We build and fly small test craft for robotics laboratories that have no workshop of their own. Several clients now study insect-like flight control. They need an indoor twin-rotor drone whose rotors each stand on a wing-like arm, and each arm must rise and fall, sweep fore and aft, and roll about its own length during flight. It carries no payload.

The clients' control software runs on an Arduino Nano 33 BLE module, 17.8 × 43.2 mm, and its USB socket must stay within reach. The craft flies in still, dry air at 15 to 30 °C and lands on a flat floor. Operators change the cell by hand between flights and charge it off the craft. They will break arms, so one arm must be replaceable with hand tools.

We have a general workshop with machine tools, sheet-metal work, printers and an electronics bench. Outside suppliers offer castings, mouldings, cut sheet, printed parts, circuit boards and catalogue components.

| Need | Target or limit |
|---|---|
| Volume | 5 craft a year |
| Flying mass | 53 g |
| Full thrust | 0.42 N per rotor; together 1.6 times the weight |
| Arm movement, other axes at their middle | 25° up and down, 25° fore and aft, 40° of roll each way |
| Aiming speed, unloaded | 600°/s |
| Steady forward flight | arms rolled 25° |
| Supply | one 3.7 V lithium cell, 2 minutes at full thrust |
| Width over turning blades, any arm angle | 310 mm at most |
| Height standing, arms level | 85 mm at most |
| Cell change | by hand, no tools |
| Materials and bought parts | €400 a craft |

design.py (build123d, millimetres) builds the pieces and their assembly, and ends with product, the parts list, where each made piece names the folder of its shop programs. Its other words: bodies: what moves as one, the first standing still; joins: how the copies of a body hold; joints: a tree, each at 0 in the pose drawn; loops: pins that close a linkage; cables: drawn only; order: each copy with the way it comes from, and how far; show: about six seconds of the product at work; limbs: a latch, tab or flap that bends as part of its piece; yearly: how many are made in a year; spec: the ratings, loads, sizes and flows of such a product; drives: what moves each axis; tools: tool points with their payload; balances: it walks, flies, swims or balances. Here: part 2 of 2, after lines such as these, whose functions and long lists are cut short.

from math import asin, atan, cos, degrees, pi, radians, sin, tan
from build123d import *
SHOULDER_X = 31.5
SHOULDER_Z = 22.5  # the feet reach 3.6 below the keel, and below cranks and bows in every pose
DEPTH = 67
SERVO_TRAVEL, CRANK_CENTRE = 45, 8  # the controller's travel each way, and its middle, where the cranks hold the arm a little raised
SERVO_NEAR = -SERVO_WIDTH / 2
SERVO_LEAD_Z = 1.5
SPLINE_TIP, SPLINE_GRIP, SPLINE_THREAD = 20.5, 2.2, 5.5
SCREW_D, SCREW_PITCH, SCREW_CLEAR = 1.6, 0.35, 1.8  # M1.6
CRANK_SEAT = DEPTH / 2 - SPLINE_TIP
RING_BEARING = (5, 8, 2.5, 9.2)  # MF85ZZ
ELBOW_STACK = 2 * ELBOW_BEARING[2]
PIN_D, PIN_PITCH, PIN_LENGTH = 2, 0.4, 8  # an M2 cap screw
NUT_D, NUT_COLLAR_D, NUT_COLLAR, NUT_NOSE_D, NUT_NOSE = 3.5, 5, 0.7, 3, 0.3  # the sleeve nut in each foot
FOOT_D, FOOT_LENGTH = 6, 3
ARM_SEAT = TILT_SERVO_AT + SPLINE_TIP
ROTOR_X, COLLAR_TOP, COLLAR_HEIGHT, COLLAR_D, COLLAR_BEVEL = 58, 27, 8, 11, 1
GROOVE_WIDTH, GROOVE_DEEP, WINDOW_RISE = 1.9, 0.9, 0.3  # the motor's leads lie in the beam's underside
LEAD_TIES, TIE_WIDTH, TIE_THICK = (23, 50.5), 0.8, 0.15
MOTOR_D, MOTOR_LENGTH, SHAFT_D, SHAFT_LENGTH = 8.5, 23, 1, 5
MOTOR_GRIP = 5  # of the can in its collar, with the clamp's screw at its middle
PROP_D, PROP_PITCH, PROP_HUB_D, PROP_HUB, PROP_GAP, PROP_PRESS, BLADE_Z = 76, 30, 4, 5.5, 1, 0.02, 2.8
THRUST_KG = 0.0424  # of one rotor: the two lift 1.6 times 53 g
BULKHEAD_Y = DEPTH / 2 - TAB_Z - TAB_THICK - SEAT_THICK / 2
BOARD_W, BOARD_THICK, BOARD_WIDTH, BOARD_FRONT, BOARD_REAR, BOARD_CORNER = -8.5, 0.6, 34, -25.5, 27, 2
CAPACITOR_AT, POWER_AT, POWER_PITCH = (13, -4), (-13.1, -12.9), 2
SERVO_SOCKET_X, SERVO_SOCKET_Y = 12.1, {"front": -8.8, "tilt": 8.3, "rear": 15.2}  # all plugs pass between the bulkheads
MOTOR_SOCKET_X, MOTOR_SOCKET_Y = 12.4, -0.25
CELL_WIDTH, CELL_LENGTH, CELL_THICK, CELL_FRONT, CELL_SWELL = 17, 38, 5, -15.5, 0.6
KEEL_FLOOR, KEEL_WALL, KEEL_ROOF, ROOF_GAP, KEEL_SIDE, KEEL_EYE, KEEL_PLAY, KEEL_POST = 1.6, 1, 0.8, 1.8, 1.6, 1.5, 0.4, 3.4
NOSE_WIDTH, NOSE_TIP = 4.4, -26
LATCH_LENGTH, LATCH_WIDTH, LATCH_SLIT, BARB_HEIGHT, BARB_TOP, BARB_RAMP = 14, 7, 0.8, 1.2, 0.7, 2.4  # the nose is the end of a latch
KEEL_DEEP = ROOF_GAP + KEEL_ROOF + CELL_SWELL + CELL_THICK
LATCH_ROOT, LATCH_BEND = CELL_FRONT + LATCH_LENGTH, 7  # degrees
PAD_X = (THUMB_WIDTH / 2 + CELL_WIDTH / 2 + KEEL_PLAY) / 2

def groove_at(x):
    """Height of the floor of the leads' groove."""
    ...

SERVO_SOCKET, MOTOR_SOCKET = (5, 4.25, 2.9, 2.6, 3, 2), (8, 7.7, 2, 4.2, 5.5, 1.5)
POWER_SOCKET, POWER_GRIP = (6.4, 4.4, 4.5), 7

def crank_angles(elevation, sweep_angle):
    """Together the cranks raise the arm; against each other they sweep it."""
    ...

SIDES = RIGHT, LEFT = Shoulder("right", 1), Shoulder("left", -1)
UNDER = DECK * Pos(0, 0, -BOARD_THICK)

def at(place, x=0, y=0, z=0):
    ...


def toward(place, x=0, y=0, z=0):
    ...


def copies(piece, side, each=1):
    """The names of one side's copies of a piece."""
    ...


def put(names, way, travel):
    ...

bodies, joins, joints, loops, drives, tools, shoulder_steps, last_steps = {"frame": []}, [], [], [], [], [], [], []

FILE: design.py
for s in SIDES:
    n = s.name
    case, output, tab = copies("Servo case", s, 3), copies("Servo output", s, 3), copies("Tab screw", s, 6)
    outer, inner, horn = copies("Elbow bearing outer ring", s, 4), copies("Elbow bearing inner ring", s, 4), copies("Servo horn", s, 3)
    pivot, pivot_nut, centre_screw = copies("Elbow pin", s, 2), copies("Elbow nut", s, 2), copies("Crank screw", s, 2)
    l1, l2, l3, l4, l5, ring_out, ring_in, sleeve, long_screw, pinch, pinch_nut = [copies(piece, s)[0] for piece in (
        "Link 1 crank", "Link 2 crank", "Link 3 bow", "Link 4 cradle", "Link 5 arm", "Ring bearing outer ring", "Ring bearing inner ring",
        "Journal", "Arm screw", "Clamp screw", "Clamp nut")]
    can, rotor, blades = [f"{n.title()} {piece}-1" for piece in ("motor can", "motor rotor", "propeller")]
    ties = copies("Root tie", s) + copies("Tip tie", s)
    rim = copies("Propeller guard", s)[0]
    bodies |= {
        f"{n} link 1": [l1, output[0], horn[0], centre_screw[0], *outer[:2]],
        f"{n} link 2": [l2, output[1], horn[1], centre_screw[1], pivot[1], pivot_nut[1], *inner[2:]],
        f"{n} link 3": [l3, pivot[0], pivot_nut[0], *inner[:2], ring_out],
        f"{n} link 4": [l4, case[2], *tab[4:], *outer[2:]],
        f"{n} arm": [l5, output[2], horn[2], sleeve, ring_in, long_screw, can, pinch, pinch_nut, *ties, rim],
        f"{n} rotor": [rotor, blades]}
    joins += [[part, link, "press"] for part, link in zip((*outer, ring_out, *pivot_nut), (l1, l1, l4, l4, l3, l3, l2))]
    joins += [[part, link, "glue"] for part, link in zip(horn, (l1, l2, l5))]  # epoxy
    joins += [[can, l5, "clamp"], [blades, rotor, "press"], *[[tie, l5, "tie"] for tie in ties]]
    joins += [[rim, can, "glue"]]  # silicone

    # A crank's positive angle raises the arm. The controller keeps each crank within its travel, and elevation and sweep within 30 degrees each way
    # (full sweep from 17 degrees down), where links, blades and guards clear at any tilt; the ranges are those of each servo alone
    centre, fore = list(s.centre), toward(s.base, y=-1)
    for k in (0, 1):
        joints.append({"name": f"{n} crank {k + 1}", "type": "hinge", "on": "frame", "moves": f"{n} link {k + 1}", "at": at(s.cranks[k], z=CRANK_SEAT + 3),
                       "axis": fore, "range": [round(CRANK_CENTRE + way * SERVO_TRAVEL - s.angles[k], 1) for way in (-1, 1)]})
        joints.append({"name": f"{n} elbow {k + 1}", "type": "hinge", "on": f"{n} link {k + 1}", "moves": f"{n} link {k + 3}",
                       "at": at(s.elbows[k], z=ELBOW_STACK / 2), "axis": list(s.elbow_axes[k])})
    joints.append({"name": f"{n} tilt", "type": "hinge", "on": f"{n} link 4", "moves": f"{n} arm", "at": at(s.arm, ARM_SEAT - 3), "axis": list(s.axis),
                   "range": [way * SERVO_TRAVEL - s.tilt for way in (-1, 1)]})
    joints.append({"name": f"{n} rotor", "type": "hinge", "on": f"{n} arm", "moves": f"{n} rotor", "at": at(s.motor, z=MOTOR_LENGTH), "axis": toward(s.motor, z=1)})
    loops.append({"between": [f"{n} link 3", f"{n} arm"], "at": at(s.journal, z=RING_BEARING[2] / 2), "axis": list(s.axis)})
    # Servo: 0.35 kgf cm at stall, taken as rated at half of that, 60 degrees in 0.075 s; rotor: 25,000 rpm.
    drives += [{"joint": f"{n} {joint}", "by": [case[k], output[k]], "rated": 0.017, "peak": 0.034, "speed": 800} for k, joint in enumerate(("crank 1", "crank 2", "tilt"))]
    drives.append({"joint": f"{n} rotor", "by": [can, rotor], "rated": 0.002, "peak": 0.004, "speed": 150000})
    tools.append({"on": l5, "at": at(s.propeller, z=BLADE_Z), "payload_kg": THRUST_KG})

    e1, e2, out = *s.elbow_axes, s.axis
    into = [-crank.z_axis.direction for crank in s.cranks]
    # Each servo is held at 1,500 us on a tester while its link goes on, the horn's arm along the case to the nearest tooth. The servos can turn
    # 90 degrees each way, so the controller trims out the 6.4 degrees that may be left, and no link has to be set again.
    # Elbow pins go in with threadlocker, to 0.1 N m; centre screws to 0.04 N m.
    shoulder_steps += [
        {"group": f"{n} link 1", "steps": [{"put": [l1]}, put([horn[0]], -into[0], 6), put([outer[0], inner[0]], -e1, 6), put([outer[1], inner[1]], e1, 6)]},
        {"group": f"{n} link 3", "steps": [{"put": [l3]}, put([pivot_nut[0]], -e1, 6), put([ring_out, ring_in], out, 6)]},
        {"group": f"{n} outer chain", "steps": [
            {"put": [case[0], output[0]]}, put([f"@{n} link 1"], into[0], 10), put([centre_screw[0]], into[0], 10),
            put([f"@{n} link 3"], e1, 10), put([pivot[0]], -e1, 14)]},
        {"group": f"{n} link 2", "steps": [{"put": [l2]}, put([horn[1]], -into[1], 6), put([pivot_nut[1]], -e2, 6)]},
        {"group": f"{n} link 4", "steps": [{"put": [l4]}, put([outer[2], inner[2]], -e2, 20), put([outer[3], inner[3]], e2, 6)]},
        {"group": f"{n} link 5", "steps": [{"put": [l5]}, put([horn[2]], -out, 6)]},
        {"group": f"{n} inner chain", "steps": [
            {"put": [case[1], output[1]]}, put([f"@{n} link 2"], into[1], 10), put([centre_screw[1]], into[1], 10),
            put([f"@{n} link 4"], -e2, 10), put([pivot[1]], -e2, 20),
            put([case[2], output[2]], -out, 25), put(tab[4:], -out, 16), put([f"@{n} link 5"], out, 10),
            put([can, rotor], toward(s.motor, z=1), 10), put([pinch_nut], toward(s.clamp, z=-1), 5), put([pinch], toward(s.clamp, z=1), 10),
            {"put": ties, "in_place": "tied"}]},
        {"group": f"{n} shoulder", "steps": [{"put": [f"@{n} inner chain"]}, put([f"@{n} outer chain"], out, 25), put([sleeve], out, 10), put([long_screw], out, 15)]},
        put([f"@{n} shoulder"], (s.sign, 0, 0), 30),
        put(tab[:2], -into[0], 16), put(tab[2:4], -into[1], 16),
        put(copies("Servo plug", s, 3) + copies("Motor plug", s), (s.sign, 0, 0), 7)]
    last_steps += [put([rim], toward(s.motor, z=1), 12), put([blades], toward(s.motor, z=1), 8)]

NANO = "Arduino Nano 33 BLE controller module with inertial sensor and radio"
NANO_PARTS = {"Controller": ("#24477e plastic", 2.6), "Controller radio": ("white paint", 0.6), "Controller USB socket": ("stainless steel", 0.2),
              "Controller button": ("white plastic", 0.03), "Controller inertial sensor": ("black plastic", 0.03),
              "Controller yellow lamp": ("#f2cf4a plastic", 0.01), "Controller green lamp": ("#8fe04a plastic", 0.01)}
SOLDERED = ["Controller-1", "Capacitor-1", "Power socket-1"]
SOCKETS = [name for s in SIDES for name in copies("Servo socket", s, 3) + copies("Motor socket", s)]
joins += [[name, "Carrier board-1", "solder"] for name in SOLDERED + SOCKETS]
joins += [[name.replace("socket", "plug"), name, "press"] for name in ["Power socket-1", *SOCKETS]]  # their contacts and latches hold them
joins += [[f"Cell pad-{k}", "Keel-1", "glue"] for k in (1, 2)]  # self-adhesive
joins += [["Cell-1", "Keel-1", "snap"]]

# Electrics.
# VBAT, 3.7 V: 5.7 A at full thrust, 7.1 A with all servos stalled too, and 12.1 A for the 0.2 s in which both rotors start at their peak.
#   Cell 17 A, BT2.0 plug 9 A and 15 A in bursts, red and black 22 AWG leads to J1, a 15 A fuse in the plus; pulling the plug stops everything.
#   Each rotor, 2.5 A running and 5 A at peak or blocked: a 5 milliohm low-side MOSFET with flyback diode on the carrier, a 6.5 A Pico-Lock socket,
#   and two 24 AWG wires along the arm. A shunt gives the controller each rotor's current; it ramps the start, and cuts a rotor that stays over 3.5 A.
#   The motors are a handed pair, each with its plus (red on the right, white on the left) on pin 1, VBAT.
#   Gate pull-downs stop both rotors when the controller resets; disarming and loss of the radio link are left to its program.
#   Each servo, 0.35 A stalled, with its own bridge and potentiometer: its three-core lead (pulse, VBAT, ground) is cut short and given an SH plug.
#   The cell is a flight cell, charged off the craft, and has no cut-out that could drop it: a divider lets the controller land at 3.2 V.
#   Servos, regulator and divider are fed through a self-holding 3 A P-channel MOSFET on the carrier, which plugging in the cell turns on.
#   With both rotors off and the cell under 3.5 V for 10 s, the controller releases it until the plug is pulled; a watchdog restarts a hung controller.
# +2V8, 0.05 A, from a 0.3 A regulator on the carrier: the controller, which has the inertial sensor and the radio.
SHOULDERS = Pos(0, 0, SHOULDER_Z)
SERVO_PLUG_END = SERVO_SOCKET_X + SERVO_SOCKET[3] + SERVO_SOCKET[5]
MOTOR_PLUG_END = MOTOR_SOCKET_X + MOTOR_SOCKET[3] + MOTOR_SOCKET[5]
SERVO_PLUG_W, MOTOR_PLUG_W = [BOARD_W - BOARD_THICK - socket[2] / 2 for socket in (SERVO_SOCKET, MOTOR_SOCKET)]
CELL_W = BOARD_W - BOARD_THICK - KEEL_DEEP + CELL_THICK / 2


def run(body, place, points, mirror_x=1):
    """Cable points, each a position and a heading in the place's frame."""
    return [[body, at(place, mirror_x * x, y, z), toward(place, mirror_x * u, v, w)] for (x, y, z), (u, v, w) in points]


def cable(d, colour, points):
    return {"d": d, "finish": f"{colour} rubber", "through": points}


def cores(d, colours, points, first, last, held=1):
    """The cores of a flat lead, side by side along its points. first lies across it at the first held points; last is the plug's pitch."""
    across, sides = last, [last]
    for _, _, heading in points[-2:held - 1:-1]:
        across = (across - Vector(heading) * across.dot(Vector(heading))).normalized() * (d + 0.05)
        sides.insert(0, across)
    sides = [first * (d + 0.05) * (1 if first.dot(across) > 0 else -1)] * held + sides
    return [cable(d, colour, [[body, list(Vector(spot) + side * (k - (len(colours) - 1) / 2)), heading] for (body, spot, heading), side in zip(points, sides)])
            for k, colour in enumerate(colours)]


def into_plug(end, y, w, bend):
    """Down past the board's edge, and through a quarter turn into a plug."""
    return ((end + bend, y, w + bend), (0, 0, -1)), ((end, y, w), (-1, 0, 0))


def into_servo_plug(name):
    return into_plug(SERVO_PLUG_END, SERVO_SOCKET_Y[name], SERVO_PLUG_W, 2.2)


LEAD_Y, LEAD_W = DEPTH / 2 - SERVO_LEAD_Z, -SERVO_NEAR - 0.6
SERVO_CORES, MOTOR_CORES = ("#f0922c", "#d2502a", "#7a4426"), {"right": ("#b3242b", "#2b478f"), "left": ("#f0f0f0", "#1c1c1c")}
FRONT_LOOP = {
    "right": [((28.2, -LEAD_Y - 0.5, 7.6), (-1, 0, 0)), ((25, -LEAD_Y + 1.5, 3.6), (0, 0.6, -1))],
    "left": [((31, -35.5, 7.3), (-0.2, -1, 0)), ((28.5, -40, 2.5), (-0.6, -0.3, -1)), ((25, -36, -2), (-0.2, 1, -0.1))]}
BEAM_INWARD = (-1, 0, groove_at(0) - groove_at(1))
cables = []
for s in SIDES:
    n, x = s.name, s.sign
    leads = [
        run("frame", SHOULDERS, [((SHOULDER_X, -LEAD_Y, LEAD_W), (0, 0, 1)), *FRONT_LOOP[n], ((23.8, -BULKHEAD_Y, -1.5), (-0.2, 1, 0)),
                                 ((20, -13, -2.5), (-0.4, 1, -0.4)), *into_servo_plug("front")], x),
        run("frame", SHOULDERS, [((SHOULDER_X, LEAD_Y, LEAD_W), (0, 0, 1)), ((28.2, LEAD_Y + 1, 7.6), (-1, 0, 0)), ((25, LEAD_Y - 1, 3.6), (0, -0.6, -1)),
                                 ((24.2, BULKHEAD_Y, -1), (-0.1, -1, -0.2)), ((20.6, 15.8, -3.6), (-0.7, -0.3, -1)), *into_servo_plug("rear")], x),
        run(f"{n} link 4", s.servos[2], [((-LEAD_W, 0, SERVO_LEAD_Z), (-1, 0, 0)), ((-6.6, 0, -1.2), (0, 0, -1))])
        + run("frame", SHOULDERS, [((20.4, 3.2, -3), (-0.3, 0.3, 1)), ((18.6, 5.9, 2), (-0.1, 1, 0)), ((18.7, 8.6, -1.5), (0, 0, -1)), *into_servo_plug("tilt")], x)]
    for lead, servo in zip(leads, s.servos):
        cables += cores(0.7, SERVO_CORES, lead, servo.y_axis.direction, Vector(0, -x, 0))
    # the motor's pair: out of the collar, along the groove, aft of the riser, and in a slack loop over the tilt servo to its plug
    tied = [((tie, 0, groove_at(tie) - GROOVE_DEEP / 2), BEAM_INWARD) for tie in LEAD_TIES[::-1]]
    lead = (run(f"{n} arm", s.arm, [((ROTOR_X + 1, 0, COLLAR_TOP - MOTOR_GRIP), (0, 0, -1)), ((ROTOR_X - 2.2, 0, COLLAR_TOP - COLLAR_HEIGHT - 1), (-1, 0, -0.05)), *tied,
                                    ((20.6, 0.3 * x, 8.7), (-0.8, 0.5 * x, -0.6)), ((19.5, 3.8 * x, 8.3), (-0.5, x, 0.4)), ((16.5, 5.2 * x, 11.5), (-1, 0.2 * x, 1))])
            + run(f"{n} link 4", s.link_4, [((8, 5 * x, 18.5), (-1, -0.1 * x, 0.3)), ((-5, 1.5 * x, 18), (-1, -0.2 * x, -0.3))])
            + run("frame", SHOULDERS, [((15.5, MOTOR_SOCKET_Y, 7), (-0.2, 0, -1)), ((17.4, MOTOR_SOCKET_Y, -1), (0.5, 0, -1)),
                                       *into_plug(MOTOR_PLUG_END, MOTOR_SOCKET_Y, MOTOR_PLUG_W, 2.6)], x))
    cables += cores(0.85, MOTOR_CORES[n], lead, s.arm.y_axis.direction, Vector(0, -2 * x, 0), held=4)
cables += cores(1.4, ("#c8304a", "#1c1c1c"), run("frame", SHOULDERS, [
    ((-5.2, CELL_FRONT, CELL_W), (0, -1, 0)), ((-5.4, -19, CELL_W), (-0.2, -1, 0)), ((-11, -24, CELL_W), (-1, -0.2, 0)), ((-17, -25, CELL_W), (-1, -0.2, 0)),
    ((-22.4, -32, -8), (0, -0.3, 1)), ((-18, -23, 6.5), (0.45, 1, 0.6)),
    ((*POWER_AT, BOARD_W + POWER_SOCKET[2] + POWER_GRIP), (0, 0, -1))]), Vector(1, 0, 0), Vector(-POWER_PITCH, 0, 0))


def aimed(elevation, sweep_angle, tilt):
    """The servos' moves from the pose as drawn that aim an arm; sweep and tilt count aft. A pair is (right, left)."""
    move = {}
    for k, s in enumerate(SIDES):
        raised, swept, tilted = [v[k] if isinstance(v, tuple) else v for v in (elevation, sweep_angle, tilt)]
        for j, angle in enumerate(crank_angles(raised, s.sign * swept)):
            move[f"{s.name} crank {j + 1}"] = round(angle - s.angles[j], 1)
        move[f"{s.name} tilt"] = -s.sign * tilted - s.tilt
    return move


FLIGHT = ((0, 0, 0), (30, 0, 0), (-25, 0, 0), (0, -30, 0), (0, 30, 0), (0, 0, -30), (0, 0, 30), (0, 0, (-30, 30)), (0, 0, 0))
show = [{"move": {**aimed(*pose), "right rotor": 1080 * (k + 1), "left rotor": -1080 * (k + 1)}, "seconds": 0.7} for k, pose in enumerate(FLIGHT)]

SERVO = "2.2 g digital micro servo, 180 degrees, 3.7 V, 0.35 kgf cm, 0.35 A stalled"
MOTORS = {side: f"8523 coreless motor 3.7 V 2.5 A, {hand} seen from the shaft" for side, hand in (("Right", "anticlockwise"), ("Left", "clockwise"))}
PRINTED = {"material": "PA12", "finish": "black plastic"}
product = {
    "name": "Twin-rotor drone with three-axis shoulders",
    "yearly": 5,
    "pieces": {
        "Bulkhead": {"folder": "bulkhead", **PRINTED},
        "Keel": {"folder": "keel", **PRINTED},
        "Link 1 crank": {"folder": "link_1", **PRINTED},
        "Link 2 crank": {"folder": "link_2", **PRINTED},
        "Link 3 bow": {"folder": "link_3", **PRINTED},
        "Link 4 cradle": {"folder": "link_4", **PRINTED},
        "Link 5 arm": {"folder": "link_5", **PRINTED},
        "Propeller guard": {"folder": "guard", **PRINTED},
        "Elbow nut": {"folder": "elbow_nut", "material": "aluminium 7075-T6", "finish": "aluminium",
                      "threads": [{"male": False, "d": PIN_D, "pitch": PIN_PITCH, "from": [0, 0, 0], "to": [0, 0, NUT_COLLAR + FOOT_LENGTH]}]},
        "Journal": {"folder": "journal", "material": "aluminium 7075-T6", "finish": "aluminium"},
        "Carrier board": {"folder": "carrier_board", "material": "FR4", "finish": "#c99583 plastic"},
        "Cell pad": {"folder": "cell_pad", "material": "foam", "finish": "black foam"},
        "Servo case": {"bought": SERVO, "finish": "black plastic", "grams": 2.1},
        "Servo output": {"bought": SERVO, "finish": "black plastic", "grams": 0.1,
                         "threads": [{"male": False, "d": SCREW_D, "pitch": SCREW_PITCH, "from": [0, 0, SPLINE_TIP], "to": [0, 0, SPLINE_TIP - SPLINE_THREAD]}]},
        "Servo horn": {"bought": "moulded horn for the 3.9 mm 28-tooth spline, as supplied, cut to one arm", "material": "PA6", "finish": "black plastic", "grams": 0.06},
        **{f"{side} motor can": {"bought": motor, "finish": "nickel", "grams": 4.5} for side, motor in MOTORS.items()},
        **{f"{side} motor rotor": {"bought": motor, "finish": "steel", "grams": 1} for side, motor in MOTORS.items()},
        "Right propeller": {"bought": "76 mm two-blade propeller, anticlockwise, 1 mm shaft", "material": "PP", "finish": "black plastic", "grams": 0.5},
        "Left propeller": {"bought": "76 mm two-blade propeller, clockwise, 1 mm shaft", "material": "PP", "finish": "black plastic", "grams": 0.5},
        "Elbow bearing outer ring": {"bought": "flanged ball bearing MF52ZZ 2x5x2.5", "finish": "steel", "grams": 0.16},
        "Elbow bearing inner ring": {"bought": "flanged ball bearing MF52ZZ 2x5x2.5", "finish": "steel", "grams": 0.06},
        "Ring bearing outer ring": {"bought": "flanged ball bearing MF85ZZ 5x8x2.5", "finish": "steel", "grams": 0.27},
        "Ring bearing inner ring": {"bought": "flanged ball bearing MF85ZZ 5x8x2.5", "finish": "steel", "grams": 0.13},
        "Cell": {"bought": "lithium polymer cell 501738, 3.7 V 230 mAh 75C", "finish": "aluminium", "grams": 6.3},
        **{name: {"bought": NANO, "finish": finish, "grams": grams} for name, (finish, grams) in NANO_PARTS.items()},
        "Capacitor": {"bought": "electrolytic capacitor 100 uF 6.3 V, 5 x 5.4", "finish": "#1f9a72 plastic", "grams": 0.2},
        "Power socket": {"bought": "BT2.0 battery socket, 9 A, 15 A burst", "material": "PA6", "finish": "white plastic", "grams": 0.2},
        "Power plug": {"bought": "BT2.0 battery plug, 9 A, 15 A burst", "material": "PA6", "finish": "white plastic", "grams": 0.3},
        "Servo socket": {"bought": "JST SH socket SM03B-SRSS-TB, 1 A", "material": "PA6", "finish": "beige plastic", "grams": 0.06},
        "Servo plug": {"bought": "JST SH plug SHR-03V-S, 1 A", "material": "PA6", "finish": "white plastic", "grams": 0.03},
        "Motor socket": {"bought": "Molex Pico-Lock 2.0 socket 205338-0002, 6.5 A", "material": "PA6", "finish": "black plastic", "grams": 0.15},
        "Motor plug": {"bought": "Molex Pico-Lock 2.0 plug 205341-0202, 6.5 A", "material": "PA6", "finish": "black plastic", "grams": 0.08},
        **{name: {"bought": "lacing tape 0.8 mm", "material": "PA6", "finish": "black plastic", "grams": 0.01} for name in ("Root tie", "Tip tie")},
        "Tab screw": {"bought": "TAPPING 1.4x5"},
        "Board screw": {"bought": "TAPPING 1.4x6"},
        "Crank screw": {"bought": "ISO4762 M1.6x5"},
        "Arm screw": {"bought": "ISO4762 M1.6x12"},
        "Elbow pin": {"bought": "ISO4762 M2x8"},
        "Clamp screw": {"bought": "ISO4762 M1.6x6", "finish": "stainless steel"},
        "Clamp nut": {"bought": "ISO10511 M1.6"}},
    "bodies": bodies, "joins": joins, "joints": joints, "loops": loops, "drives": drives, "tools": tools,
    # the cell's latch: 2.5 N at the nose bends it clear of the cell, with 20 MPa at its root
    "limbs": [{"name": "cell latch", "of": "Keel-1", "at": at(UNDER, y=LATCH_ROOT, z=-KEEL_DEEP - KEEL_FLOOR / 2), "axis": [1, 0, 0], "range": [0, LATCH_BEND],
               "box": [[-(LATCH_WIDTH + LATCH_SLIT) / 2, NOSE_TIP - 1, -KEEL_DEEP - KEEL_FLOOR - 1], [(LATCH_WIDTH + LATCH_SLIT) / 2, LATCH_ROOT, BARB_HEIGHT + 1 - KEEL_DEEP]]}],
    "balances": True,  # in flight; without power it stands on the four feet under the servos
    "cables": cables,
    "order": [
        {"group": "electronics", "steps": [
            {"put": ["Carrier board-1"]}, put(SOCKETS, (0, 0, -1), 6), put(SOLDERED[1:], (0, 0, 1), 8),
            put([f"{name}-1" for name in NANO_PARTS], (0, 0, 1), 8)]},
        {"put": ["Keel-1"]}, *[{"put": copies("Cell pad", s), "path": [[0, -1, 0], [-s.sign * PAD_X, 0, 0], [0, 0, -10]]} for s in SIDES],
        put(["@electronics"], (0, 0, 1), 10), put(["Bulkhead-1", "Bulkhead-2"], (0, 0, 1), 22),
        put([f"Board screw-{k}" for k in (1, 2, 3, 4)], (0, 0, -1), 12),
        *shoulder_steps, *last_steps,
        put(["Cell-1"], (0, -1, 0), 52), put(["Power plug-1"], (0, 0, 1), 10)],
    "show": show,
    "spec": {"grams": 53, "size": [262, None, 77], "volts": 3.7,
             "loads": [{"on": f"{s.name.title()} motor can-1", "newtons": round(9.81 * THRUST_KG, 2), "way": toward(s.motor, z=1), "at": at(s.motor, z=MOTOR_LENGTH)} for s in SIDES]},
}
